We're bidding for framework contracts with public transport authorities. Their depots repaint bus and tram panels in small batches, and they can't find enough sprayers. They want a six-axis collaborative painting arm that hangs from the booth ceiling and leaves the floor clear for trolleys. Across the contracts I expect about 3,000 a year. Paint is water-based and the booths are classed as non-hazardous, but there's overspray everywhere, so IP54.

The tender sheet asks for 10 kg at the tool flange and 1,300 mm reach. Base and shoulder must turn at 120°/s, the other axes at 180°/s. Every axis except the elbow must make a full turn each way. The gun has to come back to a taught point within 0.5 mm. The supply is 48 V, about 350 W at work. People walk in and out, so it must stop when it touches someone, and the stop button must remove drive torque by two independent routes. If the power fails while it stands still, the gun may sink 50 mm at most. Keep it under 42 kg with gun and ceiling plate, hoses not counted, because two fitters hang it from a small lift. Depots also want to change a single joint on site with hand tools.

It has to fit what they own. The booth frame has four M12 holes on a 194 mm square. The arm's own base must also suit their test stands: four M8 and two 8 mm dowels on a 170 mm circle. The tool side is ISO 9409-1-50-4-M6, with an eight-pin M8 socket giving 24 V at 0.6 A. The gun weighs 1.2 kg with its regulator, has two M6 holes 28 mm apart in its side, and needs six 7 mm hoses and an earth wire. Factory cost should stay under €9,000 without gun, hoses and control cabinet. The tenders are mostly decided on price.

# The design

**What the shoulder has to hold**

The worst case is the arm stretched out level. The payload alone asks 10 × 9.81 × 1.30 = 128 N m at the shoulder. With the gun on top of the 10 kg, and the arm's own weight, I estimate 267 N m at the shoulder, 124 at the elbow and 21 at the first wrist axis. Every kilogram near the wrist costs about 12 N m at the shoulder, so mass out there decides most of what follows.

**Six axes from three joints**

I could put the motors near the base and drive the wrist through belts and shafts. That lightens the far end, but every axis becomes a different mechanism and a depot can't change one alone. I prefer a self-contained joint: a T-shaped housing with a turning face at one end and a fixed port on its side. Joints and tubes then bolt together in a chain.

One size for all six would be cheapest to tool, but it fails on weight. The shoulder's gear weighs 2.7 kg and the wrist's 0.6. Three large ones at the wrist would add 6.3 kg, or about 75 N m at a shoulder whose drive is good for 270. Even the elbow's 1.25 kg gear would add 23 N m there. So there are three sizes: two large joints of 150 mm diameter, one medium of 120 and three small of 90.

For 0.5 mm at the gun I need gears without backlash. A planetary gear with 3 arc minutes of play would move the tool 1.1 mm at full reach. I buy hollow strain wave units, sold as 100:1 and giving 101:1 with the flexspline held, each with its own crossed roller bearing, and build frameless motors in behind them. At 75% gear efficiency:

- **Large:** 4.3 N m × 101 × 0.75 = 326 N m from the motor. The gear's mean limit is 281, so I rate it at 270.
- **Medium:** 1.8 N m gives 136 from the motor, and the gear allows 140. Rated 130.
- **Small:** 0.5 N m gives 38, and the gear allows 49. Rated 38.

The large motor's 2,100 rpm makes 125°/s at the joint, and the medium's 3,200 makes 190. The small ones are wound for 3,500, which makes 208: when the whole arm draws its 20 A peak, the last wrist gets only 44 V, and 3,200 would leave it 174.

**When the power goes**

A hanging arm must hold itself. A friction brake strong enough to do that directly needs a strong coil that draws current all day. Instead, a small spring lifts an 8 mm pin into the path of a four-armed wheel on the motor shaft, and a 2 W solenoid holds the pin clear. The wheel sits between two bronze washers under a spring and slips before the gear is hurt. The large clutch is set to 3.8 N m, which holds 3.8 × 101 = 384 N m even without help from gear friction, against 267.

At most a quarter turn of the motor passes before an arm meets the pin, which is 0.9° at the joint. At its furthest the gun's nozzle is 1.48 m from the shoulder axis, 0.87 from the elbow and 0.29 from the first wrist axis, so it sinks about 23 + 13 + 5 = 41 mm. The clutch then slips as it stops the fall. After gear friction, 267 × 0.75 = 200 N m pulls against the shoulder clutch's 384, which adds 23 × 200 / (384 − 200) = 25 mm. Each brake wheel needs more arms, which gives the pin less time to rise. At the elbow's full speed four arms already leave it only about 4 ms, in which it rises some 0.3 mm from rest, so an arm can knock it down again and a joint stopped at speed may fall on uncaught. The number of arms, a stronger pin spring and a solenoid to suit have to be worked out together.

The two stop channels end in each drive board. One shuts the motor's bridges. The other cuts the supply of their gate drivers. Each also opens its own switch in the brake's lead. Contact is sensed from motor current, because six torque sensors would not fit the price. At full reach 120°/s is 2.7 m/s, too fast to touch anyone, so the control cabinet comes with a safety switch for each of the booth's doors. Once a door opens, the arm keeps to a slow speed until a button outside confirms the booth empty. Contact tests have yet to set that speed. A scanner would be blinded by overspray.

**Wires inside, paint outside**

The axes turn only one turn each way, so the wires can twist and I need no slip rings. A power pair and a bus pair run from board to board through a steel tube on each joint's axis. The tube's guarded bore is 11 mm. Six 7 mm hoses bundle to 21 mm at best, so they can't follow. They run outside in a fabric sleeve, strapped once to the upper arm and twice to the forearm. Its end is clipped to a stay behind the tool, so that the loop swings wide of the wrists and doesn't pull on the gun's fittings.

The gun hangs on a bent 5 mm aluminium bracket. A 200 N knock at the nozzle puts 25 N m into its 60 mm wide neck, which is 100 MPa in bending.

**Castings, tubes and seams**

An arm needs six housings and an elbow bend, so 21,000 castings a year. Milling them from bar would waste most of the metal. Pressure die casting would break the sand core that forms the space round the motor's sleeve. Gravity die casting in A356 allows that core. It asks for blended corners, walls of 3.5 to 4.5 mm, and thick rings cast solid and drilled afterwards. The gear, stator and rear bearing seats step down in diameter from the output end, so they can be turned in one chucking. The seven lids are moulded polypropylene.

The links are plain 6063 tubes with 3 mm walls, 108 and 85 mm across, sawn to length. At 330 N m the upper tube sees about 14 MPa in its bored-out ends, and up to four times that beside the countersunk screw holes, under the 70 or so that 6063-T6 bears in fatigue. Stiffness matters more: under full load its bending lowers the tool by about 0.8 mm. Turned 6061 ends are bonded in and locked with two screws each.

At nine of the ten seams the bolts can't be put in from behind, because a joint or tube is in the way. They stand in their threads beforehand, their heads pass keyholes in the flange, and a 10° twist seats them. A radial alignment screw then stops the seam from twisting open. The upper arm's shoulder end has room for ordinary cap screws. The forearm's root carries the elbow's moment on a wrist-sized circle, so it gets 16 M3: at 150 N m each takes about 490 N, where eight would take 970.

A rubber band covers the bolts' heads at each keyhole seam. At the six turning ones it presses a PTFE ring on the flange. That ring is slit, so it comes off and a spanner reaches the bolts.

**Putting it together**

Stator, rotor, bearing carrier, gear and output flange go in from the output end. Brake, board and encoders go in from the lid's end. The arm grows outward from the foot, with each wire set threaded as its joint is offered up. A 15 mm steel plate joins the 170 mm circle to the booth's 194 mm square.

**Against the brief**

- **10 kg at 1,300 mm:** the reach is met with the tool's axis upright. 612 + 572.3 + 115.7 = 1,300 from the shoulder axis to the tool's axis. The load isn't shown, as it rests on my estimates. By them the shoulder has only 3 N m in hand for steady holding, which a load centred 30 mm further out uses up, as happens when the wrist points the tool outward, and 63 N m up to its 330 peak for speeding up at full reach. The elbow has 6 in hand. Both loads have to be worked out from the parts' masses in the wrist's worst pose. Where one passes its rating, the wrist must get lighter or that joint's gear and motor stronger.
- **Speed:** met on paper for short moves at the full 48 V, 125°/s against 120 at base and shoulder, and 190 at the elbow and 208 at the wrists against 180. Lifting the full load at full reach and speed takes 267 × 2.09 = 560 W at the shoulder, more than the supply's steady 10 A can give. When the whole arm draws its 20 A peak, the supply sags, and the wrists still make 190. Base and shoulder need 46.2 V for their 120°/s and the elbow 45.5 V for its 180. Whether they get it then has to be worked out, and if not, the cable must be thicker or their motors wound faster.
- **Full turns:** the five joints allow them, and the elbow folds 163° each way. Under a ceiling the shoulder can't use its full turn, because the upper arm would strike it. The hose sleeve does not keep up: near full turns it bends and twists more than is good for its life, so I count this as missed. Does the buyer need full turns with the hoses on, and is it enough that the shoulder can make its own off the ceiling? A swivel for six would be dear. The wires in the wrists also flex tightly there, and need a life test.
- **0.5 mm return, IP54, 350 W, stopping on contact:** to be tested.
- **Two-route stop:** provided on every drive board, to be tested.
- **Sinking 50 mm:** missed, at 41 + 25 = 66 mm worked out at the nozzle. The pin's delay and the other clutches' slip come on top, to be tested.
- **42 kg:** met, at an estimated 36.5 kg.
- **Booth, stand, tool and gun interfaces:** met as drawn, with four 13 mm holes on the 194 mm square, four of 8.5 and two of 8.1 on the 170 mm circle, four M6 on a 50 mm circle in the face of a 63 mm spigot, and two 6.6 mm holes 28 mm apart for the gun. The 24 V output is to be tested.
- **Changing a joint on site:** missed. The seams need only hand tools, but the plugs on the shaft side are fitted after threading, so they must come off and be remade. They must become plugs whose crimped contacts click in and out, with board sockets to suit. Their type and their place on the boards have to be worked out.
- **€9,000:** not costed. Gears, motors, castings and boards have to be priced for 3,000 arms a year. Three shared joint sizes, cast housings, moulded lids, sawn tubes, and no slip rings or torque sensors serve it.

There are no hard stops, and gun, stay and links can meet each other or the ceiling within the ranges. The controller has to keep them apart.

Next, as the model that follows has none of these changes yet:

1. Brake wheels, pin springs and solenoids, with their tests, the tests of the door switches, and the contact tests for the slow speed; all hold up release.
2. Plugs.
3. The buyer's answers on the hoses and the shoulder's turn.
4. The loads at shoulder and elbow, the voltage at each joint, and the cost.

design.py (build123d, millimetres) builds the pieces and their assembly, and ends with product, the parts list, where each made piece names the folder of its shop programs. Its other words: bodies: what moves as one, the first standing still; joins: how the copies of a body hold; joints: a tree, each at 0 in the pose drawn; stops: copies that meet at the end of a range; couples: gears, screws, belts and cables; followers: pushed along until they touch; springs: their two ends; order: each copy with the way it comes from, and how far; show: about six seconds of the product at work; stands: false if it is held, hung or bolted down; mounted: what a wall, door or bench holds; yearly: how many are made in a year; spec: the ratings, loads, sizes and flows of such a product; drives: what moves each axis; tools: tool points with their payload; harnesses: wires and cables with their ends, holds and runs, cut to length; tolerances: datums, sizes and fits that matter, by piece. Part 1 of 3:

FILE: design.py
"""Six-axis collaborative arm (10 kg, 1300 mm), hung from a ceiling plate and dressed for spray painting."""
import math
from collections import defaultdict
from dataclasses import dataclass, replace
from functools import cache

from build123d import *


# ---------------------------------------------------------------- skeleton and pose
CEILING = 1269.4  # height of the mounting face
BASE_HEIGHT = 127.3  # mounting face to J2
UPPER_ARM = 612  # J2 to J3
FOREARM = 572.3  # J3 to J4
WRIST_OFFSET = 163.9  # J5 beside J1
TOOL_REACH = 92.2  # J5 to the tool face
UPPER_LEAN, FOREARM_DROP, WRIST_RISE = 21, 34, 7  # degrees from plumb, below level, above level
ELBOW_FOLD = 163  # from straight, until the wrist nears the shoulder
SPRAY_HEIGHT = 330  # of the wrist at work
RATIO = 101  # flexspline held, circular spline driven

# ---------------------------------------------------------------- standard screws
PITCH = {2: 0.4, 2.5: 0.45, 3: 0.5, 4: 0.7, 5: 0.8, 6: 1, 8: 1.25}
CLEAR = {2: 2.4, 2.5: 2.9, 3: 3.4, 4: 4.5, 5: 5.5, 6: 6.6}
CAP_HEAD = {2: (3.8, 1.5), 2.5: (4.5, 2), 3: (5.5, 2.5), 4: (7, 3), 5: (8.5, 4), 6: (10, 5), 8: (13, 6)}  # ISO 4762: head, key
HEX_HEAD = {3: (5.5, 2, 6, 0.5), 4: (7, 2.8, 8, 0.8), 6: (10, 4, 11, 1.6)}  # ISO 10644: flats, head, washer, its thickness

# ---------------------------------------------------------------- common to all joints
LEAD = 0.5  # lead-in chamfer
EDGE = 0.3  # broken edge
SLIP, SEAM_SLIP = 0.02, 0.05  # a side, off the pilots inside a joint and between joints
CLOSE = 0.005  # a side, off the pilots that keep gear, motor shaft and wire tube on one axis
CARRIER_PLAY = 0.1  # a side: the gear centres the bearing carrier, not the housing
SHAFT_PRESS, TUBE_PRESS = 0.005, 0.02  # a side, under inner bearing rings (k5) and on the wire tube
TRACK = 0.05  # a side: a seal's track lies under its size, so that a bearing passes without scoring it
ROTOR_LEAD = 1  # more than the air gap, by which the magnets draw the rotor aside as it goes in
DOWEL_PRESS = 0.03  # reamed under size
BOND = 0.03  # a side, for adhesive
TWIST = 10  # degrees from a keyhole's eye to its seat
COAT = 0.1  # left for the powder on each barrel
PORT_STEP = 0.6  # the port's barrel lies under the bright flange by this
PORT_RING = 12  # length of the port's tapped ring
REGISTER, CORED = 8, 1.5  # a port is bored so deep, and so much wider than its core
LOCK_SEAT, LOCK_PLAY = 1.5, 0.2  # the alignment screw beside each seam: its spot face under the flange's rim, and the play in its hole
LOCK_THREAD = 7  # in the pilot
NOSE_STEP = 2  # the flat ring laps the housing
NOSE_GROOVE = 8  # between the flat ring's seat and the lip of a port that reaches past it
BAND_STRETCH, BAND_PROUD, BAND_SQUEEZE = 0.01, 0.3, 0.4  # of a flat ring on its seat; squeezed edgewise, it presses the slide ring on the flange
SLIDE_WALL, SLIDE_LIP, SLIDE_PLAY, SLIDE_CUT = 1.5, 1, 0.4, 0.5  # the play lies toward the housing, under the flat ring
LID_WALL, LID_GAP, LID_REBATE = 2.2, 0.8, 0.2  # the lid's lip stands over the rim, and hides the gasket
GASKET, GASKET_SET, GASKET_WIDE = 3, 2, 3.2  # foam, squeezed by a third
LID_BEAD, LID_BEAD_HIGH, LID_PAD, LID_POCKET, LID_WASHER = 1, 3, 0.6, 8, 0.5
# A lid's rows: inset in edge radii, and the share of its height on the port's side and on the far side.
LID_ROWS = ((-0.035, -0.25, -0.08), (-0.005, 0, 0.09), (0.03, 0.18, 0.25), (0.09, 0.36, 0.5), (0.2, 0.55, 0.72),
            (0.4, 0.76, 0.88), (0.7, 0.92, 0.965), (1.1, 0.985, 0.993), (1.5, 1, 1))
GEAR_SCREWS = 12  # on each of the gear's two circles
HAT_FLANGE, HAT_SPIGOT = 3, 1.2
BEARING_WIDE, BEARING_SECTION = 7, 6  # series 68
SEAL_WIDE, SEAL_SECTION = 4, 3.5
REAR_JOURNAL, REAR_LIP, PRELOAD_ROOM = 25, 31, 1
AIR_GAP, MAGNET_OVER = 0.6, 2
WEB, DECK_HIGH, BOSS, HUB_FACE = 4, 10, 8, 48  # the motor's rear wall and its bosses
POST_THREAD, POST_HOLE = 7, 3.2  # M3 standoffs
TAIL, SHAFT_BORE = 20, 15
WIRE_TUBE, WIRE_BORE, WIRE_SEAT, WIRE_GRIP = 14, 12, 13.7, 12
TUBE_BOSS, TUBE_BOSS_HIGH = 18, 6  # on the output flange
BUSH, BUSH_LONG = 16, 15
CLUTCH_SEAT, CLUTCH_FLATS, CLUTCH_PITCH, CLUTCH, NUT_FLATS, NUT_CORNERS = 22, 20.4, 1, 30, 25, 27
# Heights above the deck, which is the top of the bosses behind the motor
BRAKE_Z, LINING, WHEEL, CLUTCH_SPRING, NUT = 3.5, 1.5, 2, 2, 3
WHEEL_Z = BRAKE_Z + LINING  # 1 above the released pin, 1 under the solenoid
SPRING_Z = WHEEL_Z + WHEEL + LINING
NUT_Z = SPRING_Z + CLUTCH_SPRING
CLUTCH_END = NUT_Z + NUT + 1
BOARD_Z, BOARD, COVER_POST, COVER = 15, 1.6, 20, 1.5
COVER_Z = BOARD_Z + BOARD + COVER_POST
HUB_Z, DISC_Z, TAIL_Z, MAGNET_Z, MAGNET_SEAT = 19, 24.8, 27, 29, 4
SET_SCREW_Z, MAGNET_SCREW_Z = 3, 1.8  # above each hub's foot
BRAKE_AT, OPTICAL_AT, MAGNETIC_AT = 112, 212, 158  # degrees from the port
BRAKE_ARMS, ARM_ROOT, ARM_TIP, BRAKE_STROKE = 4, 8, 3, 4
PIN, PIN_PLAY, PIN_LONG, PIN_BORE, PIN_CROWN = 8, 0.05, 12.5, 4.5, 3.5
PIN_Z = WHEEL_Z - 1  # the top of the released pin, and the mouth of its guide
GUIDE, GUIDE_COLLAR, GUIDE_Z, GUIDE_FLOOR, GUIDE_VENT = 10.5, 12.5, 2, 1, 2.5
PIN_BOSS, PIN_BOSS_Z, COLLAR_SEAT = 17, 3, 13
PIN_SPRING, PIN_SPRING_WIRE, PIN_SPRING_COILS, PIN_SPRING_FREE = 4.2, 0.25, 20, 19  # 0.15 N on the raised pin, which weighs 0.04; 0.26 N released
PIN_SPRING_Z = GUIDE_FLOOR - DECK_HIGH
PIN_SPRING_LONG = PIN_Z - PIN_CROWN - PIN_SPRING_Z
SOLENOID, SOLENOID_HIGH, SOLENOID_EAR, EAR = 13, 16, (2, 10), 1.5
PLUNGER, PLUNGER_TAIL, PLUNGER_ROD, POLE, SOLENOID_LIP = 5, 4.4, 2, 3, 1
SOLENOID_Z = PIN_Z + BRAKE_STROKE
READER_HOLE, READER_SPACER, READER_HIGH, READER_WIDE = (30, 10.5), 4, 10.6, 26.6
CODE_DISC, MAGNET_RING, MAGNET_HUB = 42, 28, 24
SENSOR_HOLE, SENSOR_HIGH, SENSOR_BACK = (20, 5.5), 7, 24.5  # the gap of 0.5 is set in the play of its screws
TIE_SLOT, TIE_BRIDGE, BUNDLE = 2.2, 4, 4
COVER_EYE, TONGUE_AT, TONGUE_Z = 22, 270, 45  # a tongue stands up in the cover's eye, and the wires are tied to it on the joint's axis
TAB_Y, TAB_Z, TAB_BEND, TAB_HEAD = 5, 22, 1.5, (2, 6)  # the wires from the port are tied to a tab that hangs from the cover
FET_ROW = {"Large": 21.7, "Medium": 18.8, "Small": 12.1}  # the half bridges lie so far in from the motor's socket
SINK, SINK_BAR, SINK_LEG, SINK_BOSS = 3, (46, 9), (16, 13.5), 9  # a plate over the brake wheel leads their heat to the casting
FET_HIGH, PAD, PAD_SET = 1, 2.5, 2  # the pad lies between that plate and the transistors' cases
SINK_Z = BOARD_Z - FET_HIGH - PAD_SET - SINK
POWER, BUS = ("+48V", "GND"), ("BUS_A", "BUS_B")
SOCKET_NETS = {"J1": POWER, "J2": POWER, "J3": BUS, "J4": BUS, "J5": ("U", "V", "W"), "J6": ("COIL", "BRAKE", "-"), "J9": ("TOOL_48V", "GND"),
               "J7": ("+3V3", "GND", "ENC_A", "ENC_B", "ENC_Z"), "J8": ("+3V3", "GND", "ABS_CLK", "ABS_DATA", "ABS_CS", "ABS_ERR")}
SOCKET_PEG = (3.2, 8)  # of the Mega-Fit header, from its middle
TOOL_POWER = ("INLET", "GND")
TOOL_NETS = ("AI2", "AI3", "DI1", "DI0", "TOOL_24V", "DO1", "DO0", "GND")


@dataclass(frozen=True)
class Size:
    """A joint module. Its origin is where barrel and side port cross; z runs toward the lid, x toward the port."""
    name: str
    r: float  # barrel
    out: float  # to the output face
    port: float  # to the port's face
    top: float  # to the lid's top
    rim: float  # to the middle of the lid's rim
    slant: float  # of that rim
    blend: float  # between barrel and port
    edge: float  # of the lid
    posts: tuple  # lid screws, degrees from the port
    post_r: float
    plate: float  # bright rim of the output flange
    gap: float  # room for the seam bolts' heads
    band: float  # depth of the flat ring's seat
    # Seam bolts and pilot, wall, lid standoff
    bolt: int
    bolts: int
    bolt_long: int
    bolt_r: float
    pilot_r: float
    pilot: float
    screw_seat: float  # of the output screws, beyond the output face, in the pilot
    lock: int  # the alignment screw, which lies its own diameter from the seam
    lock_long: int
    wall: float
    lid_post: int
    tab_x: float  # of the cover's tab
    # Strain wave gear
    gear: int
    gear_series: str
    gear_nm: tuple  # permitted: as a mean, and for a moment
    race_r: float
    roller: float
    gear_r: float
    gear_wide: float
    gear_screw: int
    gear_screw_r: float
    gear_screw_long: int
    spline_r: float
    spline_screw_r: float
    spline_screw_long: int
    teeth_wide: float
    cam_screw: int
    cam_screws: int
    gear_grams: int
    carrier: float
    # Motor, shaft and brake
    stator: float
    stack: float
    winding: float
    stator_rim: float
    stator_bore: float
    rotor_bore: float
    slots: int
    poles: int
    motor_nm: float
    motor_rpm: int  # at 48 V and the rated torque
    motor_grams: tuple
    motor_amps: float  # root mean square, at the rated torque
    lead_hole: float
    journal: float
    front_bore: float
    tube_seal: tuple  # outside and width
    pin_r: float
    wheel_hub_r: float
    # At the joint: N m and degrees a second. Rated lies under the gear's permitted mean torque and under the motor's x 101 x 0.75,
    # and over what 10 kg and the gun ask at full reach: 267 at the shoulder, 124 at the elbow.
    rated: int
    peak: int
    speed: int

    # Stations along z, from the output to the lid
    nose = property(lambda s: s.plate + s.gap - s.out)
    gear_face = property(lambda s: s.plate + s.gap / 2 - s.out)
    ring_face = property(lambda s: s.gear_face + round(0.4 * s.gear_wide))
    cam_face = property(lambda s: s.gear_face + 2.5)
    shaft_end = property(lambda s: s.cam_face + 2 * s.cam_screw)
    gear_back = property(lambda s: s.gear_face + s.gear_wide)
    seat = property(lambda s: s.gear_back + s.carrier)
    floor = property(lambda s: s.seat + drill_depth(s.gear_screw, s.gear_thread) + 3)
    front_bearing = property(lambda s: s.seat + 1 - BEARING_WIDE)
    seal = property(lambda s: s.front_bearing - 1 - SEAL_WIDE)
    stack_start = property(lambda s: s.seat + 2 + s.winding)
    stack_end = property(lambda s: s.stack_start + s.stack)
    roof = property(lambda s: s.stack_end + s.winding + 1)
    deck = property(lambda s: s.roof + DECK_HIGH)
    lid_seat = property(lambda s: s.deck + COVER_Z + COVER + s.lid_post)
    # Radii and depths that follow
    pitch_r = property(lambda s: round(1.27 * s.gear, 1))
    register_r = property(lambda s: math.ceil(s.pitch_r + 0.3))
    cam_screw_r = property(lambda s: (s.journal + s.tube_seal[0]) / 4)
    winding_r = property(lambda s: round((s.stator + s.stator_bore) / 4 - 1))
    lead_r = property(lambda s: (s.stator - s.lead_hole) / 2 + 1.5)
    board_r = property(lambda s: s.r - s.wall - 1.5)
    lip_r = property(lambda s: s.r - s.band + NOSE_GROOVE)
    gear_thread = property(lambda s: s.ring_face + s.gear_screw_long - s.seat + 2 * PITCH[s.gear_screw])
    bolt_thread = property(lambda s: s.bolt_long - s.plate - HEX_HEAD[s.bolt][3] + 1.6 * PITCH[s.bolt])
    has_hub = property(lambda s: s.rotor_bore > s.journal + 3)
    has_sink = property(lambda s: s.motor_amps > 5)
    has_lip = property(lambda s: s.nose + NOSE_STEP > PORT_STEP - s.r)


LARGE = Size(
    "Large", r=75, out=89.5, port=86.5, top=88, rim=55, slant=16, blend=10, edge=12, posts=(54, 144, 216, 306), post_r=62, plate=5, gap=8, band=2,
    bolt=6, bolts=12, bolt_long=16, bolt_r=65.5, pilot_r=59, pilot=7.5, screw_seat=4, lock=4, lock_long=20, wall=4.5, lid_post=20, tab_x=60,
    gear=32, gear_series="high-torque", gear_nm=(281, 841), race_r=55, roller=7,
    gear_r=71, gear_wide=42, gear_screw=5, gear_screw_r=66, gear_screw_long=40, spline_r=55, spline_screw_r=50, spline_screw_long=20,
    teeth_wide=14, cam_screw=4, cam_screws=4, gear_grams=2700, carrier=5,
    stator=115, stack=25, winding=6.5, stator_rim=2.8, stator_bore=87, rotor_bore=72, slots=24, poles=28, motor_nm=4.3, motor_rpm=2100, motor_grams=(549, 370, 367),
    motor_amps=15, lead_hole=10, journal=40, front_bore=24, tube_seal=(25, 5), pin_r=48, wheel_hub_r=20.5, rated=270, peak=330, speed=120)
MEDIUM = Size(
    "Medium", r=60, out=66, port=70, top=72, rim=43, slant=17, blend=9, edge=11, posts=(45, 135, 225, 315), post_r=49, plate=4, gap=6, band=1.5,
    bolt=4, bolts=12, bolt_long=12, bolt_r=52.5, pilot_r=47.5, pilot=7.5, screw_seat=3, lock=4, lock_long=16, wall=4, lid_post=6, tab_x=49,
    gear=25, gear_series="high-torque", gear_nm=(140, 369), race_r=42.5, roller=5,
    gear_r=55, gear_wide=32, gear_screw=4, gear_screw_r=51, gear_screw_long=30, spline_r=42.5, spline_screw_r=38.5, spline_screw_long=16,
    teeth_wide=11, cam_screw=3, cam_screws=4, gear_grams=1250, carrier=4,
    stator=85, stack=17, winding=5.5, stator_rim=2.2, stator_bore=63, rotor_bore=51, slots=18, poles=20, motor_nm=1.8, motor_rpm=3200, motor_grams=(260, 150, 148),
    motor_amps=10.8, lead_hole=8, journal=30, front_bore=15, tube_seal=(20, 3), pin_r=36, wheel_hub_r=15, rated=130, peak=150, speed=180)
SMALL = Size(
    "Small", r=45, out=61.5, port=54.2, top=58, rim=27, slant=23, blend=8, edge=11, posts=(60, 180, 300), post_r=35, plate=3, gap=5, band=1.5,
    bolt=3, bolts=8, bolt_long=10, bolt_r=38.5, pilot_r=34.5, pilot=6, screw_seat=2.5, lock=3, lock_long=14, wall=3.5, lid_post=6, tab_x=34.5,
    gear=20, gear_series="standard", gear_nm=(49, 147), race_r=31.2, roller=4,
    gear_r=41.5, gear_wide=26, gear_screw=3, gear_screw_r=38, gear_screw_long=25, spline_r=34, spline_screw_r=30.5, spline_screw_long=12,
    teeth_wide=9, cam_screw=3, cam_screws=4, gear_grams=600, carrier=3,
    stator=60, stack=10, winding=4.5, stator_rim=1.8, stator_bore=43, rotor_bore=33, slots=18, poles=20, motor_nm=0.5, motor_rpm=3500, motor_grams=(68, 70, 54),
    motor_amps=3.5, lead_hole=7, journal=30, front_bore=15, tube_seal=(20, 3), pin_r=26, wheel_hub_r=15, rated=38, peak=56, speed=180)
ROOT = replace(SMALL, name="Root", plate=5, bolts=16, bolt_long=12)  # the forearm's seam at the elbow: the wrist's size, for the elbow's moment

# ---------------------------------------------------------------- links
BEND_FACE = round(LARGE.port + LARGE.out - MEDIUM.out + SMALL.out + SMALL.port - WRIST_OFFSET, 1)  # the elbow bend's centre to J3's flange
BEND_PORT = 70
BEND_POST = 40
BEND_DECK = MEDIUM.lid_seat - BEND_POST
BEND_SCREW_AT = 300  # the alignment screw, degrees from the port
UPPER_TUBE, FOREARM_TUBE = 108, 85
TUBE_WALL, SPIGOT, SPIGOT_WALL, TUBE_SCREW_Z = 3, 22, 5.5, 9
SOCKET_CUT = 0.3  # a side, bored out of each tube's ends
SHOULDER_END, ELBOW_END, FOREARM_ROOT, FOREARM_END = 32, 20, 12, 10  # what shows of each tube end
SHOULDER_FLANGE, SHOULDER_SCREW = 11, 20
UPPER_TUBE_LONG = UPPER_ARM - LARGE.port - MEDIUM.port - SHOULDER_END - ELBOW_END
FOREARM_TUBE_LONG = FOREARM - BEND_PORT - SMALL.port - FOREARM_ROOT - FOREARM_END

FOOT, FOOT_RIM, FOOT_SKIRT, FOOT_SEAT = 190, 8, 22, 10
FOOT_LEDGE, FOOT_FLARE, FOOT_RUN_OUT = 18, 45, 30  # each pair of bolts stands on a milled ledge, whose ends flare out
FOOT_HIGH = BASE_HEIGHT - LARGE.out
FOOT_CIRCLE, FOOT_HOLE, FOOT_DOWEL, FOOT_DOWEL_HOLE = 170, 8.5, 8, 8.1
FOOT_ROOM_R = 67
GLAND_Z, GLAND_FLAT, GLAND_POCKET, BASE_CABLE = 17, 73.5, 26, 9.5
EARTH_R, EARTH_AT, EARTH_THREAD, EARTH_WASHER = 62.6, 60, 8.5, 0.8  # inside the foot
PLATE, PLATE_THICK, PLATE_HOLES, PLATE_HOLE = 230, 15, 194, 13

TOOL_HIGH = TOOL_REACH - SMALL.out
TOOL_CIRCLE, TOOL_SPIGOT, TOOL_RECESS, TOOL_STEP, TOOL_DOWEL = 50, 63, 31.5, 6.2, 6  # ISO 9409-1-50-4-M6
TOOL_THREAD, TOOL_DOWEL_DEEP, TOOL_POST_THREAD = 8.6, 6.5, 6.4
TOOL_ROOM, TOOL_BOARD_R, TOOL_POST_R, TOOL_POSTS, TOOL_SPACER = 18, 31, 27, (62, 180, 298), 3
TOOL_PLUG, TOOL_PLUG_TIGHT, TOOL_PLUG_HEAD, TOOL_PLUG_HIGH = 6.5, 0.15, 11, 1.5  # in the middle of the recess
TOOL_TIE = -8  # the wires are tied to the board here
SOCKET_Z, SOCKET_FLAT, SOCKET_FLAT_HIGH = 12, 43, 12

BRACKET, BRACKET_BEND, BRACKET_HALF, BRACKET_FRONT, BRACKET_CORNER = 5, 6.5, 34, 44, 6
BRACKET_NECK = (-50, 10)  # the ends of the bend under the tool face: 200 N on the gun gives 100 MPa there
# The blade is creased upright into four facets: a wing, the face that carries the gun, and a joggle with a toe, which fend the sleeve off the gun.
WING_X, WING_FOLD, JOGGLE_X, JOGGLE_FOLD = 12, 35, -106, 25
BLADE_TOP, BLADE_FOOT, WING_TOP, WING_FOOT = -42, -110, -26, -102
BLADE_KEEL = ((-2, -102), (-46, -118), (-96, BLADE_FOOT))
WING_TIP = ((14, WING_FOOT), (40, -70), (16, WING_TOP))  # out from its crease
JOGGLE_LONG, TOE_LONG = 44, 26
GUN_X, GUN_BLOCK, GUN_SCREWS = -77, 44, ((0, -58), (0, -86))
GUN_TOP, GUN_WAIST, GUN_NOSE, GUN_BODY, GUN_DOME = 22, -38, -110, 38, 13
GUN_KNOB, GUN_KNOB_HIGH, GUN_STEM, GUN_STEM_HIGH = 22, 13, 8, 9  # the needle's stop passes under wrist 2
REGULATOR_SEAT = 20  # the paint regulator stands out from the gun's side
UNION, UNION_LONG, UNION_BORE, GUN_INLET = 46, 14, 41, 32
REGULATOR_BODY, REGULATOR_LONG, BONNET, BONNET_LONG = 60, 28, 40, 14
REGULATOR_INLET = (38, UNION_LONG + REGULATOR_LONG / 2)  # out from the regulator's axis, and along it
FITTING, FITTING_LONG, GUN_BACK = 13, 9, 21
GUN_PORTS = {"atomising air": (8, -28), "fan air": (-8, -28), "trigger air": (8, -6)}  # on the gun's back
REGULATOR_PORTS = {"paint return": UNION_LONG + 7, "pilot air": UNION_LONG + 21}  # on its back, one each side of the diaphragm
GUN_HOSE, GUN_HOSE_BORE = 7, 5  # 150 l/min of air at 4 bar lose 0.4 bar on the way, and 0.3 l/min of paint 0.8
GUN_EARTH = (-8, -6)
HOSE, STRAP_WIDE, STRAP, SADDLE, SADDLE_LONG = 44, 16, 2, 2.5, 26
# Behind the tool flange a stay holds the sleeve's end, so that the loop swings wide of the wrists and pulls on no fitting
STAY, STAY_ROOT, STAY_WIDE, STAY_HEEL, STAY_END = 4, 54, 26, 8, 24
STAY_REACH, STAY_RISE, CUFF_SWING = 265, 25, 6
CUFF_BOSS, CUFF_HIGH, CUFF_THREAD = 14, 34, 10
SADDLES = {UPPER_TUBE: (SADDLE, 0), FOREARM_TUBE: (12, 28)}  # height and slope: the forearm's lead the sleeve out past the lids


# ---------------------------------------------------------------- helpers
UP = (Align.CENTER, Align.CENTER, Align.MIN)
DOWN = (Align.CENTER, Align.CENTER, Align.MAX)


def polar(r, degrees, across=0):
    c, s = math.cos(math.radians(degrees)), math.sin(math.radians(degrees))
    return r * c - across * s, r * s + across * c


def circle_of(r, count, start=None):
    """Points on a bolt circle; they straddle the x axis unless a start is given."""
    return [polar(r, (180 / count if start is None else start) + k * 360 / count) for k in range(count)]


def chamfered(points):
    """A run of (r, z) corners; a third number chamfers that corner."""
    out = []
    for k, p in enumerate(points):
        if len(p) == 2:
            out.append(p)
            continue
        for q in (points[k - 1], points[(k + 1) % len(points)]):
            share = p[2] / math.dist(p[:2], q[:2])
            out.append((p[0] + (q[0] - p[0]) * share, p[1] + (q[1] - p[1]) * share))
    return out


def half_section(outer, inner):
    """The sketch of a turned piece, from its outer and inner contours, both with z rising."""
    with BuildSketch(Plane.XZ) as sketch:
        Polygon(*chamfered([*outer, *inner[::-1]]), align=None)
    return sketch.sketch


def ring_contours(bore, outside, start, end, edge=EDGE):
    corner = (edge,) if edge else ()
    return [[(d / 2, z, *corner) for z in (start, end)] for d in (outside, bore)]


def plain_ring(bore, outside, high, edge=0):
    with BuildPart() as ring:
        revolve(half_section(*ring_contours(bore, outside, 0, high, edge)), Axis.Z)
    return ring.part


def disc(d, start, end, spots=((0, 0),), mode=Mode.ADD):
    with Locations(*[(x, y, start) for x, y in spots]):
        Cylinder(d / 2, end - start, align=UP, mode=mode)


def drill_depth(d, thread):
    return thread + 1.7 * PITCH[d]


def tapped(face, spots, d, thread):
    """Blind tapped holes, into the metal behind a face."""
    with Locations(face), Locations(*spots):
        Cylinder(d / 2, thread, align=DOWN, mode=Mode.SUBTRACT)
        Cylinder((d - PITCH[d]) / 2, drill_depth(d, thread), align=DOWN, mode=Mode.SUBTRACT)


def looking_up(z):
    return Plane.XY.offset(z)


def looking_down(z):
    return Plane((0, 0, z), x_dir=(1, 0, 0), z_dir=(0, 0, -1))


def looking_out(x, z=0):
    return Plane((x, 0, z), x_dir=(0, 0, 1), z_dir=(1, 0, 0))


def slanted(z, degrees):
    return Plane(Pos(0, 0, z) * Rot(0, -degrees, 0))


def rim_plane(s):
    return slanted(s.rim, s.slant)


def oval(plane, r):
    """The section of an upright cylinder in a slanted plane."""
    lean = plane.z_dir.Z
    centre = plane.origin.Z + plane.origin.X * plane.z_dir.X / lean
    with BuildSketch(Plane((0, 0, centre), x_dir=plane.x_dir, z_dir=plane.z_dir)) as sketch:
        Ellipse(r / lean, r)
    return sketch.sketch


def post_spots(s):
    return [polar(s.post_r, a) for a in s.posts]


def ear_spots(s):
    return [polar(s.pin_r + SOLENOID_EAR[0], BRAKE_AT, side * SOLENOID_EAR[1]) for side in (-1, 1)]


def reader_spots():
    return [polar(READER_HOLE[0], OPTICAL_AT, side * READER_HOLE[1]) for side in (-1, 1)]


def sensor_spots():
    return [polar(SENSOR_HOLE[0], MAGNETIC_AT, side * SENSOR_HOLE[1]) for side in (-1, 1)]


def bolt_spots(s):
    return circle_of(s.bolt_r, s.bolts)


def fet_row(s):
    x, y = polar(*drive_sockets(s)["J5"][:2])
    return x, y + FET_ROW[s.name]


def sink_spots(s):
    x, y = fet_row(s)
    return [(x + side * SINK_LEG[0], y - SINK_LEG[1]) for side in (-1, 1)]


def lead_in(face, d, lead=LEAD):
    """A chamfer on the mouth of a bore in a face."""
    with Locations(face):
        Cone(d / 2 - lead, d / 2 + lead, 2 * lead, align=DOWN, mode=Mode.SUBTRACT)


def lock_seat(s, face):
    return Plane(face.location * looking_out(s.r - LOCK_SEAT, -s.lock).location)


def lock_spot_face(s):
    return CAP_HEAD[s.lock][0] + 2


def seam_holes(s, face):
    """A tapped ring. The alignment screw passes its wall into the pilot: the seam goes together one way only, and can't twist open."""
    tapped(face, bolt_spots(s), s.bolt, s.bolt_thread)
    with Locations(lock_seat(s, face)):
        Cylinder(lock_spot_face(s) / 2, 10, align=UP, mode=Mode.SUBTRACT)
        Cylinder((s.lock + LOCK_PLAY) / 2, s.r - s.pilot_r, align=DOWN, mode=Mode.SUBTRACT)


def pilot_thread(s):
    tapped(looking_out(s.pilot_r, -s.lock), [(0, 0)], s.lock, LOCK_THREAD)


# ---------------------------------------------------------------- housings
@cache
def tee(s, port_r, front, port, rim_stock=0):
    """The skin of a housing: barrel and side port, blended, under the slanted rim."""
    with BuildPart() as skin:
        Cylinder(s.r - COAT, 4 * s.r, rotation=(0, 0, 180))
        with BuildSketch(looking_out(0)):
            Circle(port_r - PORT_STEP)
        extrude(amount=2 * s.r)
        fillet([e for e in skin.edges() if e.geom_type not in (GeomType.LINE, GeomType.CIRCLE)], s.blend)
        split(bisect_by=looking_up(front))
        split(bisect_by=looking_out(port), keep=Keep.BOTTOM)
        split(bisect_by=rim_plane(s).offset(rim_stock), keep=Keep.BOTTOM)
    return skin.part


def port_room(seam, wall, port, stock):
    """The cored way from the barrel to a side port, which narrows to the tapped ring."""
    wide, narrow, register = seam.r - PORT_STEP - wall, seam.pilot_r - CORED, seam.pilot_r - stock
    ring = port - PORT_RING - seam.bolt / 2
    step = [(port - REGISTER, register), (port - REGISTER, narrow)] if register > narrow else []
    with BuildSketch() as section:
        Polygon((0, 0), (port + 10, 0), (port + 10, register), *step, (ring, narrow), (ring - 5, wide), (0, wide), align=None)
    revolve(section.sketch.rotate(Axis.X, 90), Axis.X)


@cache
def housing_room(s, stock=0):
    """What the sand core leaves free round the motor's sleeve, under the lid and in the port"""
    floor = s.floor
    with BuildPart() as room:
        with Locations((0, 0, floor)):
            Cylinder(s.r - s.wall, s.top - floor, rotation=(0, 0, 180), align=UP)
        port_room(s, s.wall, s.port, stock)
        disc(2 * s.r - 0.2, -s.out, floor, mode=Mode.SUBTRACT)  # round the gear
        sleeve, hub = s.stator / 2 + s.wall, REAR_JOURNAL / 2 + BEARING_SECTION + 3
        revolve(half_section([(sleeve + 2, floor), (sleeve, floor + 2), (sleeve, s.roof + WEB, 1.5), (hub, s.roof + WEB, 1.5), (hub, s.deck + stock)],
                             [(0, floor), (0, s.deck + stock)]), Axis.Z, mode=Mode.SUBTRACT)
        disc(BOSS, floor, s.deck + stock, post_spots(s), Mode.SUBTRACT)
        disc(PIN_BOSS, floor, s.deck + PIN_BOSS_Z, [polar(s.pin_r, BRAKE_AT)], Mode.SUBTRACT)
        disc(BOSS - 1, s.roof, s.deck + SOLENOID_Z + stock, ear_spots(s), Mode.SUBTRACT)
        if s.has_sink:
            disc(SINK_BOSS, floor, s.deck + SINK_Z + stock, sink_spots(s), Mode.SUBTRACT)
        with Locations(*[Rot(0, 0, a) * Pos(s.post_r + 8, 0, floor) for a in s.posts if 90 < a < 270]):  # ribs to the far wall
            Box(16, 6, s.deck - 3 - floor, align=UP, mode=Mode.SUBTRACT)
    return room.part


def housing_bores(s):
    """The coaxial bores from the output end, as (diameter, floor): gear, stator, windings, rear bearing, lip"""
    return [(2 * s.gear_r, s.seat), (s.stator + 2 * BOND, s.stack_end), (s.stator - 2, s.roof),
            (REAR_JOURNAL + 2 * BEARING_SECTION + BOND, s.roof + BEARING_WIDE + PRELOAD_ROOM), (REAR_LIP, s.deck + 1)]


def housing_seats(s):
    """Gear, stator and rear bearing, as (diameter, mouth, floor, lead-in)."""
    gear, stack, coils, bearing, _ = housing_bores(s)
    return [(gear[0], s.nose, gear[1], LEAD), (stack[0], gear[1], stack[1], LEAD), (bearing[0], coils[1], bearing[1], ROTOR_LEAD)]


def housing(s):
    front, relief = (-s.out, 2 * s.lip_r) if s.has_lip else (s.nose, 3 * s.r)
    with BuildPart() as body:
        add(tee(s, s.r, front, s.port))
        if s.has_lip:  # the port's ring stays whole beside the nose, and closes the keyholes of the flange on it
            disc(relief, front, s.nose, mode=Mode.SUBTRACT)
        add(housing_room(s), mode=Mode.SUBTRACT)
        for d, floor in housing_bores(s):
            disc(d, s.nose, floor, mode=Mode.SUBTRACT)
        revolve(half_section(*ring_contours(2 * (s.r - s.band), relief, s.nose, s.nose + NOSE_STEP, 0)), Axis.Z, mode=Mode.SUBTRACT)
        tapped(looking_down(s.seat), circle_of(s.gear_screw_r, GEAR_SCREWS, 0), s.gear_screw, s.gear_thread)
        for d, mouth, _, lead in housing_seats(s):
            lead_in(looking_down(mouth), d, lead)
        lead_in(looking_out(s.port), 2 * s.pilot_r)
        seam_holes(s, looking_out(s.port))
        if s.has_sink:
            tapped(looking_up(s.deck + SINK_Z), sink_spots(s), 3, POST_THREAD)
        tapped(looking_up(s.deck), post_spots(s), 3, POST_THREAD)
        tapped(looking_up(s.deck + SOLENOID_Z), ear_spots(s), 3, POST_THREAD)
        disc(HUB_FACE, s.deck, s.deck + PIN_Z, mode=Mode.SUBTRACT)
        disc(COLLAR_SEAT, s.deck + GUIDE_Z, s.deck + PIN_Z, [polar(s.pin_r, BRAKE_AT)], Mode.SUBTRACT)
        disc(GUIDE, s.roof - 1, s.deck + GUIDE_Z, [polar(s.pin_r, BRAKE_AT)], Mode.SUBTRACT)
        disc(s.lead_hole, s.roof - 1, s.deck, [(s.lead_r, 0)], Mode.SUBTRACT)
    return body.part


@cache
def bend_room(stock=0):
    """The cored inside of the elbow bend, with four lugs for the lid's standoffs"""
    s, ring = MEDIUM, PORT_RING + 1 - BEND_FACE
    with BuildPart() as room:
        revolve(half_section([(s.pilot_r - CORED, -BEND_FACE - 10), (s.pilot_r - CORED, ring), (s.r - s.wall, ring + 5), (s.r - s.wall, s.top)],
                             [(0, -BEND_FACE - 10), (0, s.top)]).rotate(Axis.Z, 180), Axis.Z)
        disc(2 * (s.pilot_r - stock), -BEND_FACE - 10, REGISTER - BEND_FACE)
        port_room(SMALL, SMALL.wall, BEND_PORT, stock)
        with BuildSketch(looking_up(BEND_DECK - 1)):
            with Locations(*[Rot(0, 0, a) * Pos(s.post_r + 6, 0) for a in s.posts]):
                SlotCenterToCenter(12, BOSS)
        extrude(amount=-10, mode=Mode.SUBTRACT)
        disc(BOSS - 1, BEND_DECK - 1, BEND_DECK + stock, post_spots(s), Mode.SUBTRACT)
    return room.part


def bend_seams():
    return (MEDIUM, Plane(Rot(0, 0, BEND_SCREW_AT) * looking_down(-BEND_FACE).location)), (ROOT, looking_out(BEND_PORT))


@cache
def make_elbow_bend():
    with BuildPart() as bend:
        add(tee(MEDIUM, SMALL.r, -BEND_FACE, BEND_PORT))
        add(bend_room(), mode=Mode.SUBTRACT)
        for seam, face in bend_seams():
            lead_in(face, 2 * seam.pilot_r)
            seam_holes(seam, face)
        tapped(looking_up(BEND_DECK), post_spots(MEDIUM), 3, POST_THREAD)
    return bend.part


# ---------------------------------------------------------------- lids and rings
def lid_plane(s):
    return rim_plane(s).offset(LID_GAP)


@cache
def dome(s, wall):
    """A lid's skin, or with a wall the room in it: the sections lean less and less from the rim to the top."""
    rise, sections = s.r * math.tan(math.radians(s.slant)), []
    for inset, near, far in LID_ROWS:
        r = s.r - wall - inset * (s.edge - wall)
        high, low = [z + (s.top - wall - z) * share for z, share in ((s.rim + rise, near), (s.rim - rise, far))]
        sections.append(oval(slanted((high + low) / 2, math.degrees(math.atan2(high - low, 2 * r))), r))
    with BuildPart() as skin:
        loft(sections)
    return skin.part


def lid_pockets(s, z, wide):
    with BuildSketch(looking_up(z)) as sketch:
        with Locations(*[Rot(0, 0, a) * Pos(s.post_r + 10, 0) for a in s.posts]):
            SlotCenterToCenter(20, wide)
    extrude(sketch.sketch, amount=s.top - z + 1, taper=-5, mode=Mode.SUBTRACT)


@cache
def lid_outside(s):
    low = s.rim - s.r * math.tan(math.radians(s.slant))
    with BuildPart() as pad:  # for the label, on the far side
        with BuildSketch(Plane.YZ):
            with Locations((0, low)):
                Trapezoid(0.5 * s.r, 0.6 * (s.top - low), 87, align=(Align.CENTER, Align.MIN))
        extrude(amount=-s.r - 2)
        add(dome(s, -LID_PAD), mode=Mode.INTERSECT)
    with BuildPart() as outside:
        add(dome(s, 0))
        add(pad.part)
        loft([oval(lid_plane(s).offset(up), s.r + out) for up, out in ((-1, LID_BEAD), (LID_BEAD_HIGH, LID_BEAD - 0.07), (LID_BEAD_HIGH + 1.2, -3))], ruled=True)
        split(bisect_by=lid_plane(s))
        lid_pockets(s, s.lid_seat + LID_WALL, LID_POCKET)
    return outside.part


@cache
def lid_room(s):
    with BuildPart() as room:
        add(dome(s, LID_WALL))
        lid_pockets(s, s.lid_seat, LID_POCKET + 1.6 * LID_WALL)
        disc(CLEAR[3], s.lid_seat - 1, s.lid_seat + LID_WALL, post_spots(s))
        loft([oval(rim_plane(s).offset(up), s.r - LID_REBATE - 0.02 * up) for up in (0, GASKET_SET)], ruled=True)
    return room.part


def lid(s):
    with BuildPart() as cap:
        add(lid_outside(s))
        add(lid_room(s), mode=Mode.SUBTRACT)
    return cap.part


def gasket(s):
    stretch, outer = 1 / math.cos(math.radians(s.slant)), s.r - 2 * LID_REBATE
    with BuildPart() as seal:
        with BuildSketch():
            Ellipse(outer * stretch, outer)
            Ellipse((outer - GASKET_WIDE) * stretch, outer - GASKET_WIDE, mode=Mode.SUBTRACT)
        extrude(amount=GASKET)
    return seal.part


def band_wide(s):
    return s.gap - SLIDE_LIP + NOSE_STEP


def band_stock(s):
    """Bore and outside of the rubber tube that a flat ring is cut from."""
    bore = round(2 * (s.r - s.band) * (1 - BAND_STRETCH), 1)
    return bore, bore + 2 * (s.band + BAND_PROUD)


def flat_ring(s):
    return plain_ring(*band_stock(s), band_wide(s) + BAND_SQUEEZE)  # drawn as cut, before it is stretched onto its seat


def slide_ring_contours(s):
    seat, high = s.r - s.band, s.gap - SLIDE_PLAY
    return [(s.r, 0), (s.r, SLIDE_LIP), (seat, SLIDE_LIP), (seat, high, EDGE)], [(seat - SLIDE_WALL, 0), (seat - SLIDE_WALL, high)]


def slide_ring(s):
    """It is cut through, so that it comes off and a spanner reaches the seam bolts."""
    with BuildPart() as ring:
        revolve(half_section(*slide_ring_contours(s)), Axis.Z)
        with Locations((s.r, 0)):
            Box(10, SLIDE_CUT, s.gap, align=UP, mode=Mode.SUBTRACT)
    return ring.part


# ---------------------------------------------------------------- inside a joint
def keyhole_eye(s):
    return math.ceil(2 * HEX_HEAD[s.bolt][0] / math.cos(math.pi / 6) + 1) / 2


def keyholes(s, z, hand=1):
    """Each seam bolt's head passes an eye, and a twist brings its shank to the end of the slot."""
    with BuildSketch(looking_up(z)) as sketch:
        for k in range(s.bolts):
            at = (k + 0.5) * 360 / s.bolts
            with BuildLine(mode=Mode.PRIVATE):
                track = CenterArc((0, 0), s.bolt_r, min(at, at + hand * TWIST), TWIST)
            SlotArc(track, CLEAR[s.bolt])
            with Locations(polar(s.bolt_r, at + hand * TWIST)):
                Circle(keyhole_eye(s) / 2)
    extrude(sketch.sketch, amount=s.plate, dir=(0, 0, 1), mode=Mode.SUBTRACT)


def output_flange_contours(s):
    """z = 0 is the output face."""
    hub, dish = s.gear_face + s.out, s.register_r - 3
    boss = hub + 1.5 + TUBE_BOSS_HIGH
    outer = [(s.pilot_r - SEAM_SLIP, -s.pilot, LEAD), (s.pilot_r - SEAM_SLIP, 0), (s.r, 0, EDGE), (s.r, s.plate, EDGE), (s.spline_r, s.plate), (s.spline_r, hub, EDGE),
             (s.register_r - CLOSE, hub), (s.register_r - CLOSE, hub + 1.5, EDGE), (TUBE_BOSS / 2, hub + 1.5), (TUBE_BOSS / 2, boss, EDGE)]
    inner = [(dish, -s.pilot, LEAD), (dish, boss - WIRE_GRIP), (WIRE_SEAT / 2, boss - WIRE_GRIP), (WIRE_SEAT / 2, boss, EDGE)]
    return outer, inner


def counterbore(s):
    return CAP_HEAD[s.gear_screw][0] + 0.5


def output_flange(s):
    with BuildPart() as flange:
        revolve(half_section(*output_flange_contours(s)), Axis.Z)
        keyholes(s, 0)
        disc(CLEAR[s.gear_screw], -s.pilot, s.gap + s.plate, circle_of(s.spline_screw_r, GEAR_SCREWS), Mode.SUBTRACT)
        disc(counterbore(s), -s.pilot, -s.screw_seat, circle_of(s.spline_screw_r, GEAR_SCREWS), Mode.SUBTRACT)
        pilot_thread(s)
    return flange.part


def wire_tube_start(s):
    return s.gear_face + 1.5 + TUBE_BOSS_HIGH - WIRE_GRIP


def wire_tube_contours(s):
    long = s.deck + MAGNET_Z + MAGNET_SEAT - wire_tube_start(s)
    pressed, track, seat = WIRE_SEAT / 2 + TUBE_PRESS, WIRE_TUBE / 2 - TRACK, WIRE_SEAT / 2 - BOND
    outer = [(pressed, 0, 0.2), (pressed, WIRE_GRIP), (track, WIRE_GRIP), (track, long - MAGNET_SEAT), (seat, long - MAGNET_SEAT), (seat, long, 0.2)]
    return outer, [(WIRE_BORE / 2, 0, EDGE), (WIRE_BORE / 2, long, EDGE)]


def wire_tube(s):
    with BuildPart() as tube:
        revolve(half_section(*wire_tube_contours(s)), Axis.Z)
    return tube.part


def hat_recess_r(s):
    return s.spline_r + 0.2


def carrier_contours(s):
    """z = 0 lies on the gear's back, in whose recess a spigot centres it. The bearing's outer ring slides in."""
    bearing, seal = s.journal / 2 + BEARING_SECTION, s.journal / 2 + SEAL_SECTION
    front, shoulder, back = s.seal - s.gear_back, s.front_bearing - s.gear_back, s.carrier + 1
    spigot, rim = hat_recess_r(s) - CLOSE, s.gear_r - CARRIER_PLAY
    outer = [(bearing + 2.5, front, LEAD), (bearing + 2.5, -HAT_SPIGOT), (spigot, -HAT_SPIGOT), (spigot, 0), (rim, 0), (rim, s.carrier, LEAD),
             (bearing + 2.5, s.carrier), (bearing + 2.5, back, EDGE)]
    inner = [(seal, front, LEAD), (seal, front + SEAL_WIDE), (seal - 1, front + SEAL_WIDE), (seal - 1, shoulder),
             (bearing + 2 * CLOSE, shoulder), (bearing + 2 * CLOSE, back, LEAD)]
    return outer, inner


def carrier(s):
    with BuildPart() as plate:
        revolve(half_section(*carrier_contours(s)), Axis.Z)
        disc(CLEAR[s.gear_screw], 0, s.carrier, circle_of(s.gear_screw_r, GEAR_SCREWS, 0), Mode.SUBTRACT)
    return plate.part


def rotor_span(s):
    return s.stack_start - MAGNET_OVER, s.stack_end + MAGNET_OVER


def shaft_contours(s):
    """In the joint's own frame."""
    front, rear, tail, (start, end) = s.journal / 2, REAR_JOURNAL / 2, TAIL / 2, rotor_span(s)
    tip, seat, step, clutch = s.deck + TAIL_Z, front + 1.5 - BOND, s.front_bearing - 0.5, CLUTCH_SEAT / 2
    outer = [(front - TRACK, s.shaft_end, EDGE), (front - TRACK, step), (front + SHAFT_PRESS, step), (front + SHAFT_PRESS, s.seat + 1),
             (front + 1.5, s.seat + 1), (front + 1.5, s.seat + 2), (front + 3, s.seat + 2, EDGE), (front + 3, start, EDGE), (seat, start), (seat, end, LEAD),
             (rear + 1.5, end), (rear + 1.5, s.roof), (rear + SHAFT_PRESS, s.roof), (rear + SHAFT_PRESS, s.deck + BRAKE_Z, EDGE),
             (clutch, s.deck + BRAKE_Z), (clutch, s.deck + CLUTCH_END, LEAD), (tail, s.deck + CLUTCH_END), (tail, tip, LEAD)]
    seal_r, seal_end = s.tube_seal[0] / 2, s.shaft_end + s.tube_seal[1] + EDGE
    inner = [(seal_r, s.shaft_end, EDGE), (seal_r, seal_end), (s.front_bore / 2, seal_end)]
    if s.front_bore > SHAFT_BORE:
        inner += [(s.front_bore / 2, s.stack_end - 4), (SHAFT_BORE / 2, s.stack_end - 4)]
    return outer, inner + [(SHAFT_BORE / 2, tip - BUSH_LONG), (BUSH / 2, tip - BUSH_LONG), (BUSH / 2, tip, EDGE)]


def cam_screw_long(s):
    return 2 * s.cam_screw + 2


def shaft_thread(s):
    return cam_screw_long(s) - s.cam_screw + 2 * PITCH[s.cam_screw]


def motor_shaft(s):
    with BuildPart() as shaft:
        revolve(half_section(*shaft_contours(s)), Axis.Z)
        tapped(looking_down(s.shaft_end), circle_of(s.cam_screw_r, s.cam_screws), s.cam_screw, shaft_thread(s))
        with Locations(*[(side * (CLUTCH_FLATS / 2 + 1), 0, s.deck + BRAKE_Z) for side in (-1, 1)]):  # these drive the friction washers
            Box(2, CLUTCH_SEAT, CLUTCH_END, align=UP, mode=Mode.SUBTRACT)
    return shaft.part


def rotor_hub_contours(s):
    """z = 0 lies on the shaft's collar."""
    seat, bore, long = s.rotor_bore / 2 - BOND, s.journal / 2 + 1.5, s.stack + 2 * MAGNET_OVER
    return [(seat + 2, -2, EDGE), (seat + 2, 0, EDGE), (seat, 0), (seat, long, LEAD)], [(bore + 3, -2, EDGE), (bore + 3, 0), (bore, 0, LEAD), (bore, long, EDGE)]


def rotor_hub(s):
    with BuildPart() as hub:
        revolve(half_section(*rotor_hub_contours(s)), Axis.Z)
    return hub.part


def brake_wheel(s):
    """Light, tapered arms, which spring as they strike the pin."""
    root, tip = s.wheel_hub_r - 1, s.pin_r - 1.6  # the arms pass the solenoid's rod and meet the pin's crown
    with BuildPart() as wheel:
        with BuildSketch() as star:
            Circle(s.wheel_hub_r)
            with PolarLocations(0, BRAKE_ARMS, start_angle=180 / BRAKE_ARMS):
                Polygon((root, -ARM_ROOT / 2), (tip + 0.2, -ARM_TIP / 2), (tip + 0.2, ARM_TIP / 2), (root, ARM_ROOT / 2), align=None)
            fillet([v for v in star.vertices() if math.hypot(v.X, v.Y) < tip - 2], 2)
            Circle(tip, mode=Mode.INTERSECT)
            Circle(CLUTCH_SEAT / 2 + 0.1, mode=Mode.SUBTRACT)
        extrude(amount=WHEEL)
    return wheel.part


@cache
def make_friction_washer():
    """Dry friction bronze, keyed to the shaft: only the wheel slips."""
    with BuildPart() as washer:
        disc(CLUTCH, 0, LINING)
        with BuildSketch():
            Circle(CLUTCH_SEAT / 2 + 0.1)
            Rectangle(CLUTCH_FLATS + 0.15, CLUTCH, mode=Mode.INTERSECT)
        extrude(amount=LINING, mode=Mode.SUBTRACT)
    return washer.part


@cache
def make_heat_sink():
    """Its origin lies under the middle of the half bridges. With the pad it passes their 5 W at about 5 K a watt."""
    spots = [(side * SINK_LEG[0], -SINK_LEG[1]) for side in (-1, 1)]
    with BuildPart() as sink:
        with BuildSketch() as plate:
            Rectangle(*SINK_BAR)
            with Locations(*[(x, y / 2 - 1) for x, y in spots]):
                SlotCenterToCenter(SINK_LEG[1] - 2, SINK_BOSS + 1, rotation=90)
            fillet([v for v in plate.vertices() if v.Y > -SINK_BAR[1]], 0.9)
        extrude(amount=SINK)
        with Locations(*[(x, y, SINK) for x, y in spots]):
            CounterSinkHole(CLEAR[3] / 2, 3.4, SINK, 90)
    return sink.part


@cache
def make_thermal_pad():
    with BuildPart() as pad:
        Box(*SINK_BAR, PAD_SET, align=UP)
    return pad.part


def brake_pin_contours():
    r, hollow = (PIN - PIN_PLAY) / 2, PIN_LONG - PIN_CROWN
    return [(r, 0, EDGE), (r, PIN_LONG, EDGE)], [(PIN_BORE / 2, 0), (PIN_BORE / 2, hollow), (0, hollow), (0, PIN_LONG)]


@cache
def make_brake_pin():
    """Its own spring lifts it. The solenoid's rod only bears on its crown, so no side load reaches the plunger."""
    with BuildPart() as pin:
        revolve(half_section(*brake_pin_contours()), Axis.Z)
    return pin.part


def pin_guide_contours():
    """z = 0 lies on the deck."""
    seat, collar = GUIDE / 2 - SLIP, GUIDE_COLLAR / 2
    return ([(seat, -DECK_HIGH, LEAD), (seat, GUIDE_Z), (collar, GUIDE_Z), (collar, PIN_Z, EDGE)],
            [(GUIDE_VENT / 2, -DECK_HIGH), (GUIDE_VENT / 2, PIN_SPRING_Z), (PIN / 2, PIN_SPRING_Z), (PIN / 2, PIN_Z, EDGE)])


@cache
def make_brake_pin_bush():
    """It guides the raised pin over 8 mm, to 2 under the wheel's middle. A blow of 1.9 kN presses the bronze with 175 MPa, and the casting with 105."""
    with BuildPart() as bush:
        revolve(half_section(*pin_guide_contours()), Axis.Z)
    return bush.part


@cache
def make_brake_pin_spring():
    return plain_ring(PIN_SPRING - 2 * PIN_SPRING_WIRE, PIN_SPRING, PIN_SPRING_LONG)

def encoder_hub_contours():
    step, end = DISC_Z - HUB_Z, TAIL_Z - HUB_Z
    return ([(15, 0, EDGE), (15, step, EDGE), (12 - BOND, step), (12 - BOND, end + 1, EDGE)],
            [(TAIL / 2 + SLIP, 0, LEAD), (TAIL / 2 + SLIP, end), (BUSH / 2 + 0.5, end), (BUSH / 2 + 0.5, end + 1)])


@cache
def make_encoder_hub():
    with BuildPart() as hub:
        revolve(half_section(*encoder_hub_contours()), Axis.Z)
        with Locations(looking_out(0, SET_SCREW_Z)):
            Cylinder(1.5, 16, align=UP, mode=Mode.SUBTRACT)
    return hub.part


def cover_outline(s):
    """The flat of the cover, as far as the bends of its tab and its tongue."""
    with BuildSketch() as plate:
        Circle(0.6 * s.r)
        with Locations(*[Rot(0, 0, a) * Pos(s.post_r - 10, 0) for a in s.posts]):
            SlotCenterToCenter(20, BOSS)
        fillet([v for v in plate.vertices() if abs(math.hypot(v.X, v.Y) - 0.6 * s.r) < 0.01 and abs(v.Y) > 1], 3)
        with Locations((0, TAB_Y)):
            Rectangle(s.tab_x - COVER - TAB_BEND, TIE_BRIDGE, align=(Align.MIN, Align.CENTER))
        Circle(COVER_EYE / 2, mode=Mode.SUBTRACT)
        with PolarLocations(BUNDLE / 2 + COVER + TAB_BEND, 1, TONGUE_AT):
            Rectangle(COVER_EYE / 2, TIE_BRIDGE, align=(Align.MIN, Align.CENTER))
        with Locations(*post_spots(s)):
            Circle(POST_HOLE / 2, mode=Mode.SUBTRACT)
        with Locations(*sensor_spots()):
            Circle(CLEAR[2] / 2, mode=Mode.SUBTRACT)
        with Locations(polar(s.pin_r, BRAKE_AT)):  # a finger releases the brake here
            Circle(5, mode=Mode.SUBTRACT)
    return plate.sketch


def tie_tab(long):
    """A strip that runs along x, bends up at the origin and ends in a head, which keeps the cable tie on."""
    outer = COVER + TAB_BEND
    with BuildPart() as tab:
        with BuildSketch(Plane.XZ):
            with Locations((-outer, outer)):
                Circle(outer)
                Circle(TAB_BEND, mode=Mode.SUBTRACT)
                Rectangle(outer, outer, align=(Align.MIN, Align.MAX), mode=Mode.INTERSECT)
        extrude(amount=TIE_BRIDGE / 2, both=True)
        with BuildSketch(Plane.YZ):
            with Locations((0, long)):
                Rectangle(TIE_BRIDGE, long - outer, align=(Align.CENTER, Align.MAX))
                Rectangle(*TAB_HEAD[::-1], align=(Align.CENTER, Align.MAX))
        extrude(amount=-COVER)
    return tab.part


def encoder_cover(s):
    """It carries the output's reader, which has only to tell the motor's turn (3.6 degrees); the motor's encoder places the joint."""
    tab, tongue = tie_tab(COVER_Z + COVER - TAB_Z), tie_tab(TONGUE_Z - COVER_Z)
    with BuildPart() as cover:
        extrude(cover_outline(s), amount=COVER)
        with Locations(Pos(s.tab_x, TAB_Y, COVER) * Rot(180, 0, 0)):
            add(tab)
        with Locations(Pos(*polar(BUNDLE / 2, TONGUE_AT)) * Rot(0, 0, TONGUE_AT - 180)):
            add(tongue)
    return cover.part


def socket_nets(s):
    """An XT30's first contact is its minus. The large motor's plug has two rows. The elbow's board fuses the wires to the wrist.
    Its inlet is an XT30 and its fused outlet a VH, so that they can't be swapped. An empty third way tells the brake's plug from the bus plugs."""
    return SOCKET_NETS | {"Large": {"J1": POWER[::-1], "J2": POWER[::-1], "J5": ("W", "U", "V")}, "Medium": {"J1": POWER[::-1], "J2": ("FUSED", "GND")}, "Small": {}}[s.name]


def drive_sockets(s):
    """Radius, angle and turn of each socket on a drive board; the link plugs flank the notch at the port."""
    rim = s.board_r - 7
    xt30, vh = [[math.degrees(arc / rim) for arc in arcs] for arcs in ((15.5, 26), (14.5, 24))]  # to a power plug, and to the bus plug beside it
    port, shaft = vh if s is SMALL else xt30, xt30 if s is LARGE else vh
    aside = 7 if s is MEDIUM else 0  # the power stage clears the optical reader's post
    return {"J1": (rim, -port[0], 90), "J2": (rim, shaft[0], 90), "J3": (rim, -port[1], 90), "J4": (rim, shaft[1], 90),
            "J5": (rim - 3, 270, 270) if s is LARGE else (rim, 270 + aside, 90 - aside),
            "J6": (s.pin_r + 7, BRAKE_AT - math.degrees(18 / (s.pin_r + 7)), 90),
            "J7": (34.5, OPTICAL_AT + 33, 0) if s is SMALL else (44, OPTICAL_AT - 22, 90), "J8": (35, MAGNETIC_AT, 90),
            **({"J9": (34.5, BRAKE_AT + 25, 90)} if s is SMALL else {})}


def drive_board(s):
    with BuildPart() as board:
        with BuildSketch():
            Circle(s.board_r)
            Circle(TAIL / 2 + 1.5, mode=Mode.SUBTRACT)
            with Locations((s.winding_r + 12, 0)):  # motor leads and link wires come up here
                RectangleRounded(30, 16, 3, mode=Mode.SUBTRACT)
            with Locations(polar(s.pin_r, BRAKE_AT)):
                Circle(SOLENOID / 2 + 1, mode=Mode.SUBTRACT)
            if s is LARGE:
                r, angle, _ = drive_sockets(s)["J5"]
                with Locations(*[polar(r - SOCKET_PEG[0], angle, side * SOCKET_PEG[1]) for side in (-1, 1)]):
                    Circle(1.5, mode=Mode.SUBTRACT)
            with Locations(*post_spots(s)):
                Circle(POST_HOLE / 2, mode=Mode.SUBTRACT)
        extrude(amount=BOARD)
    return board.part


# ---------------------------------------------------------------- bought units of a joint, in its frame
# The wrist's gear is ordered with a flange of 83 in place of the catalogue's 90, and so with rollers of 4 on a circle of 63:
# 2 mm of steel stay behind each raceway, and it bears about 250 N m of tilt. Teeth, balls and rollers are left out
def raceway(s):
    with BuildSketch(Plane.XZ) as section:
        with Locations((s.race_r + 0.1, (s.ring_face + s.gear_back - HAT_FLANGE) / 2)):
            Rectangle(s.roller, s.roller, rotation=45)
    revolve(section.sketch, Axis.Z, mode=Mode.SUBTRACT)


def gear_outer_ring(s):
    with BuildPart() as ring:
        revolve(half_section(*ring_contours(2 * s.race_r + 0.4, 2 * (s.gear_r - CLOSE), s.ring_face, s.gear_back - HAT_FLANGE)), Axis.Z)
        raceway(s)
        disc(CLEAR[s.gear_screw], s.ring_face, s.gear_back, circle_of(s.gear_screw_r, GEAR_SCREWS, 0), Mode.SUBTRACT)
    return ring.part


def flexspline(s):
    brim, back, rim = s.gear_back - HAT_FLANGE, s.gear_back, hat_recess_r(s)
    with BuildPart() as hat:
        revolve(half_section([(s.pitch_r, s.cam_face), (s.pitch_r, brim + 0.3), (rim, brim + 0.3), (rim, brim), (s.gear_r - SLIP, brim), (s.gear_r - SLIP, back, EDGE)],
                             [(s.pitch_r - 0.7, s.cam_face), (s.pitch_r - 0.7, brim + 1), (rim, brim + 1), (rim, back, EDGE)]), Axis.Z)
        disc(CLEAR[s.gear_screw], brim, back, circle_of(s.gear_screw_r, GEAR_SCREWS, 0), Mode.SUBTRACT)
    return hat.part


def spline_thread(s):
    return 2 * s.gear_screw


def circular_spline(s):
    """With the inner ring of the crossed roller bearing."""
    back, teeth = s.gear_back - HAT_FLANGE - 0.5, s.cam_face + s.teeth_wide
    step = [(s.spline_r, s.ring_face - 0.5), (s.race_r, s.ring_face - 0.5)] if s.race_r < s.spline_r else []
    with BuildPart() as spline:
        revolve(half_section([(s.spline_r, s.gear_face, EDGE), *step, (s.race_r, back, EDGE)],
                             [(s.register_r, s.gear_face, EDGE), (s.register_r, s.gear_face + 2), (s.pitch_r + 0.2, s.gear_face + 2), (s.pitch_r + 0.2, teeth),
                              (s.pitch_r + 1.2, teeth), (s.pitch_r + 1.2, back)]), Axis.Z)
        raceway(s)
        disc(s.gear_screw, s.gear_face, s.gear_face + spline_thread(s), circle_of(s.spline_screw_r, GEAR_SCREWS), Mode.SUBTRACT)
    return spline.part


def wave_generator(s):
    heads, web, end = s.cam_screw_r + s.cam_screw + 0.5, s.cam_face + s.cam_screw, s.cam_face + s.teeth_wide
    bore, seat = s.tube_seal[0] / 2 - 0.5, s.journal / 2 - TRACK + CLOSE  # its web keeps the tube's seal in the shaft
    with BuildPart() as cam:
        revolve(half_section([(s.pitch_r - 0.9, s.cam_face, LEAD), (s.pitch_r - 0.9, end, LEAD)],
                             [(heads, s.cam_face), (heads, web), (bore, web), (bore, s.shaft_end), (seat, s.shaft_end), (seat, end, EDGE)]), Axis.Z)
        disc(CLEAR[s.cam_screw], web, s.shaft_end, circle_of(s.cam_screw_r, s.cam_screws), Mode.SUBTRACT)
    return cam.part


def stator(s):
    with BuildPart() as stack:
        add(plain_ring(s.stator_bore, s.stator, s.stack, EDGE))
        with PolarLocations(s.stator_bore / 2, s.slots):
            Box(2.4, 1.2, s.stack, align=UP, mode=Mode.SUBTRACT)  # slot mouths
    return stack.part


def windings(s):
    with BuildPart() as coils:
        for z, outer in ((-s.winding, -s.winding), (s.stack, s.stack + s.winding)):
            revolve(half_section(*ring_contours(s.stator_bore + 2.6, s.stator - 2 * s.stator_rim, z, z + s.winding, 1)), Axis.Z)
            with Locations((0, 0, outer)), PolarLocations(s.winding_r, s.slots, start_angle=180 / s.slots):
                Box(16, 1, 1.5 * s.winding, mode=Mode.SUBTRACT)  # between the coils
    return coils.part


def rotor(s):
    outer, long = s.stator_bore / 2 - AIR_GAP, s.stack + 2 * MAGNET_OVER
    with BuildPart() as ring:
        add(plain_ring(s.rotor_bore, 2 * outer, long, EDGE))
        with PolarLocations(outer, s.poles):
            Box(4, 0.5, long, align=UP, mode=Mode.SUBTRACT)  # between the magnets
    return ring.part


@cache
def bearing_ring(bore, outer):
    parting = bore + 3.8
    return plain_ring(*((parting + 0.4, bore + 2 * BEARING_SECTION) if outer else (bore, parting)), BEARING_WIDE, EDGE)


@cache
def shaft_seal(bore, outside, wide):
    """The lip is drawn a tenth into its track."""
    r, rim, lip = bore / 2, outside / 2, bore / 2 - TRACK - 0.1
    with BuildPart() as seal:
        revolve(half_section([(rim, 0), (rim, wide, EDGE)],
                             [(rim - 1, 0), (rim - 1, wide - 1.2), (r + 1.5, wide - 1.2), (r + 1, 0.6), (lip, 0.6), (lip, 1.2), (r + 0.8, wide)]), Axis.Z)
    return seal.part
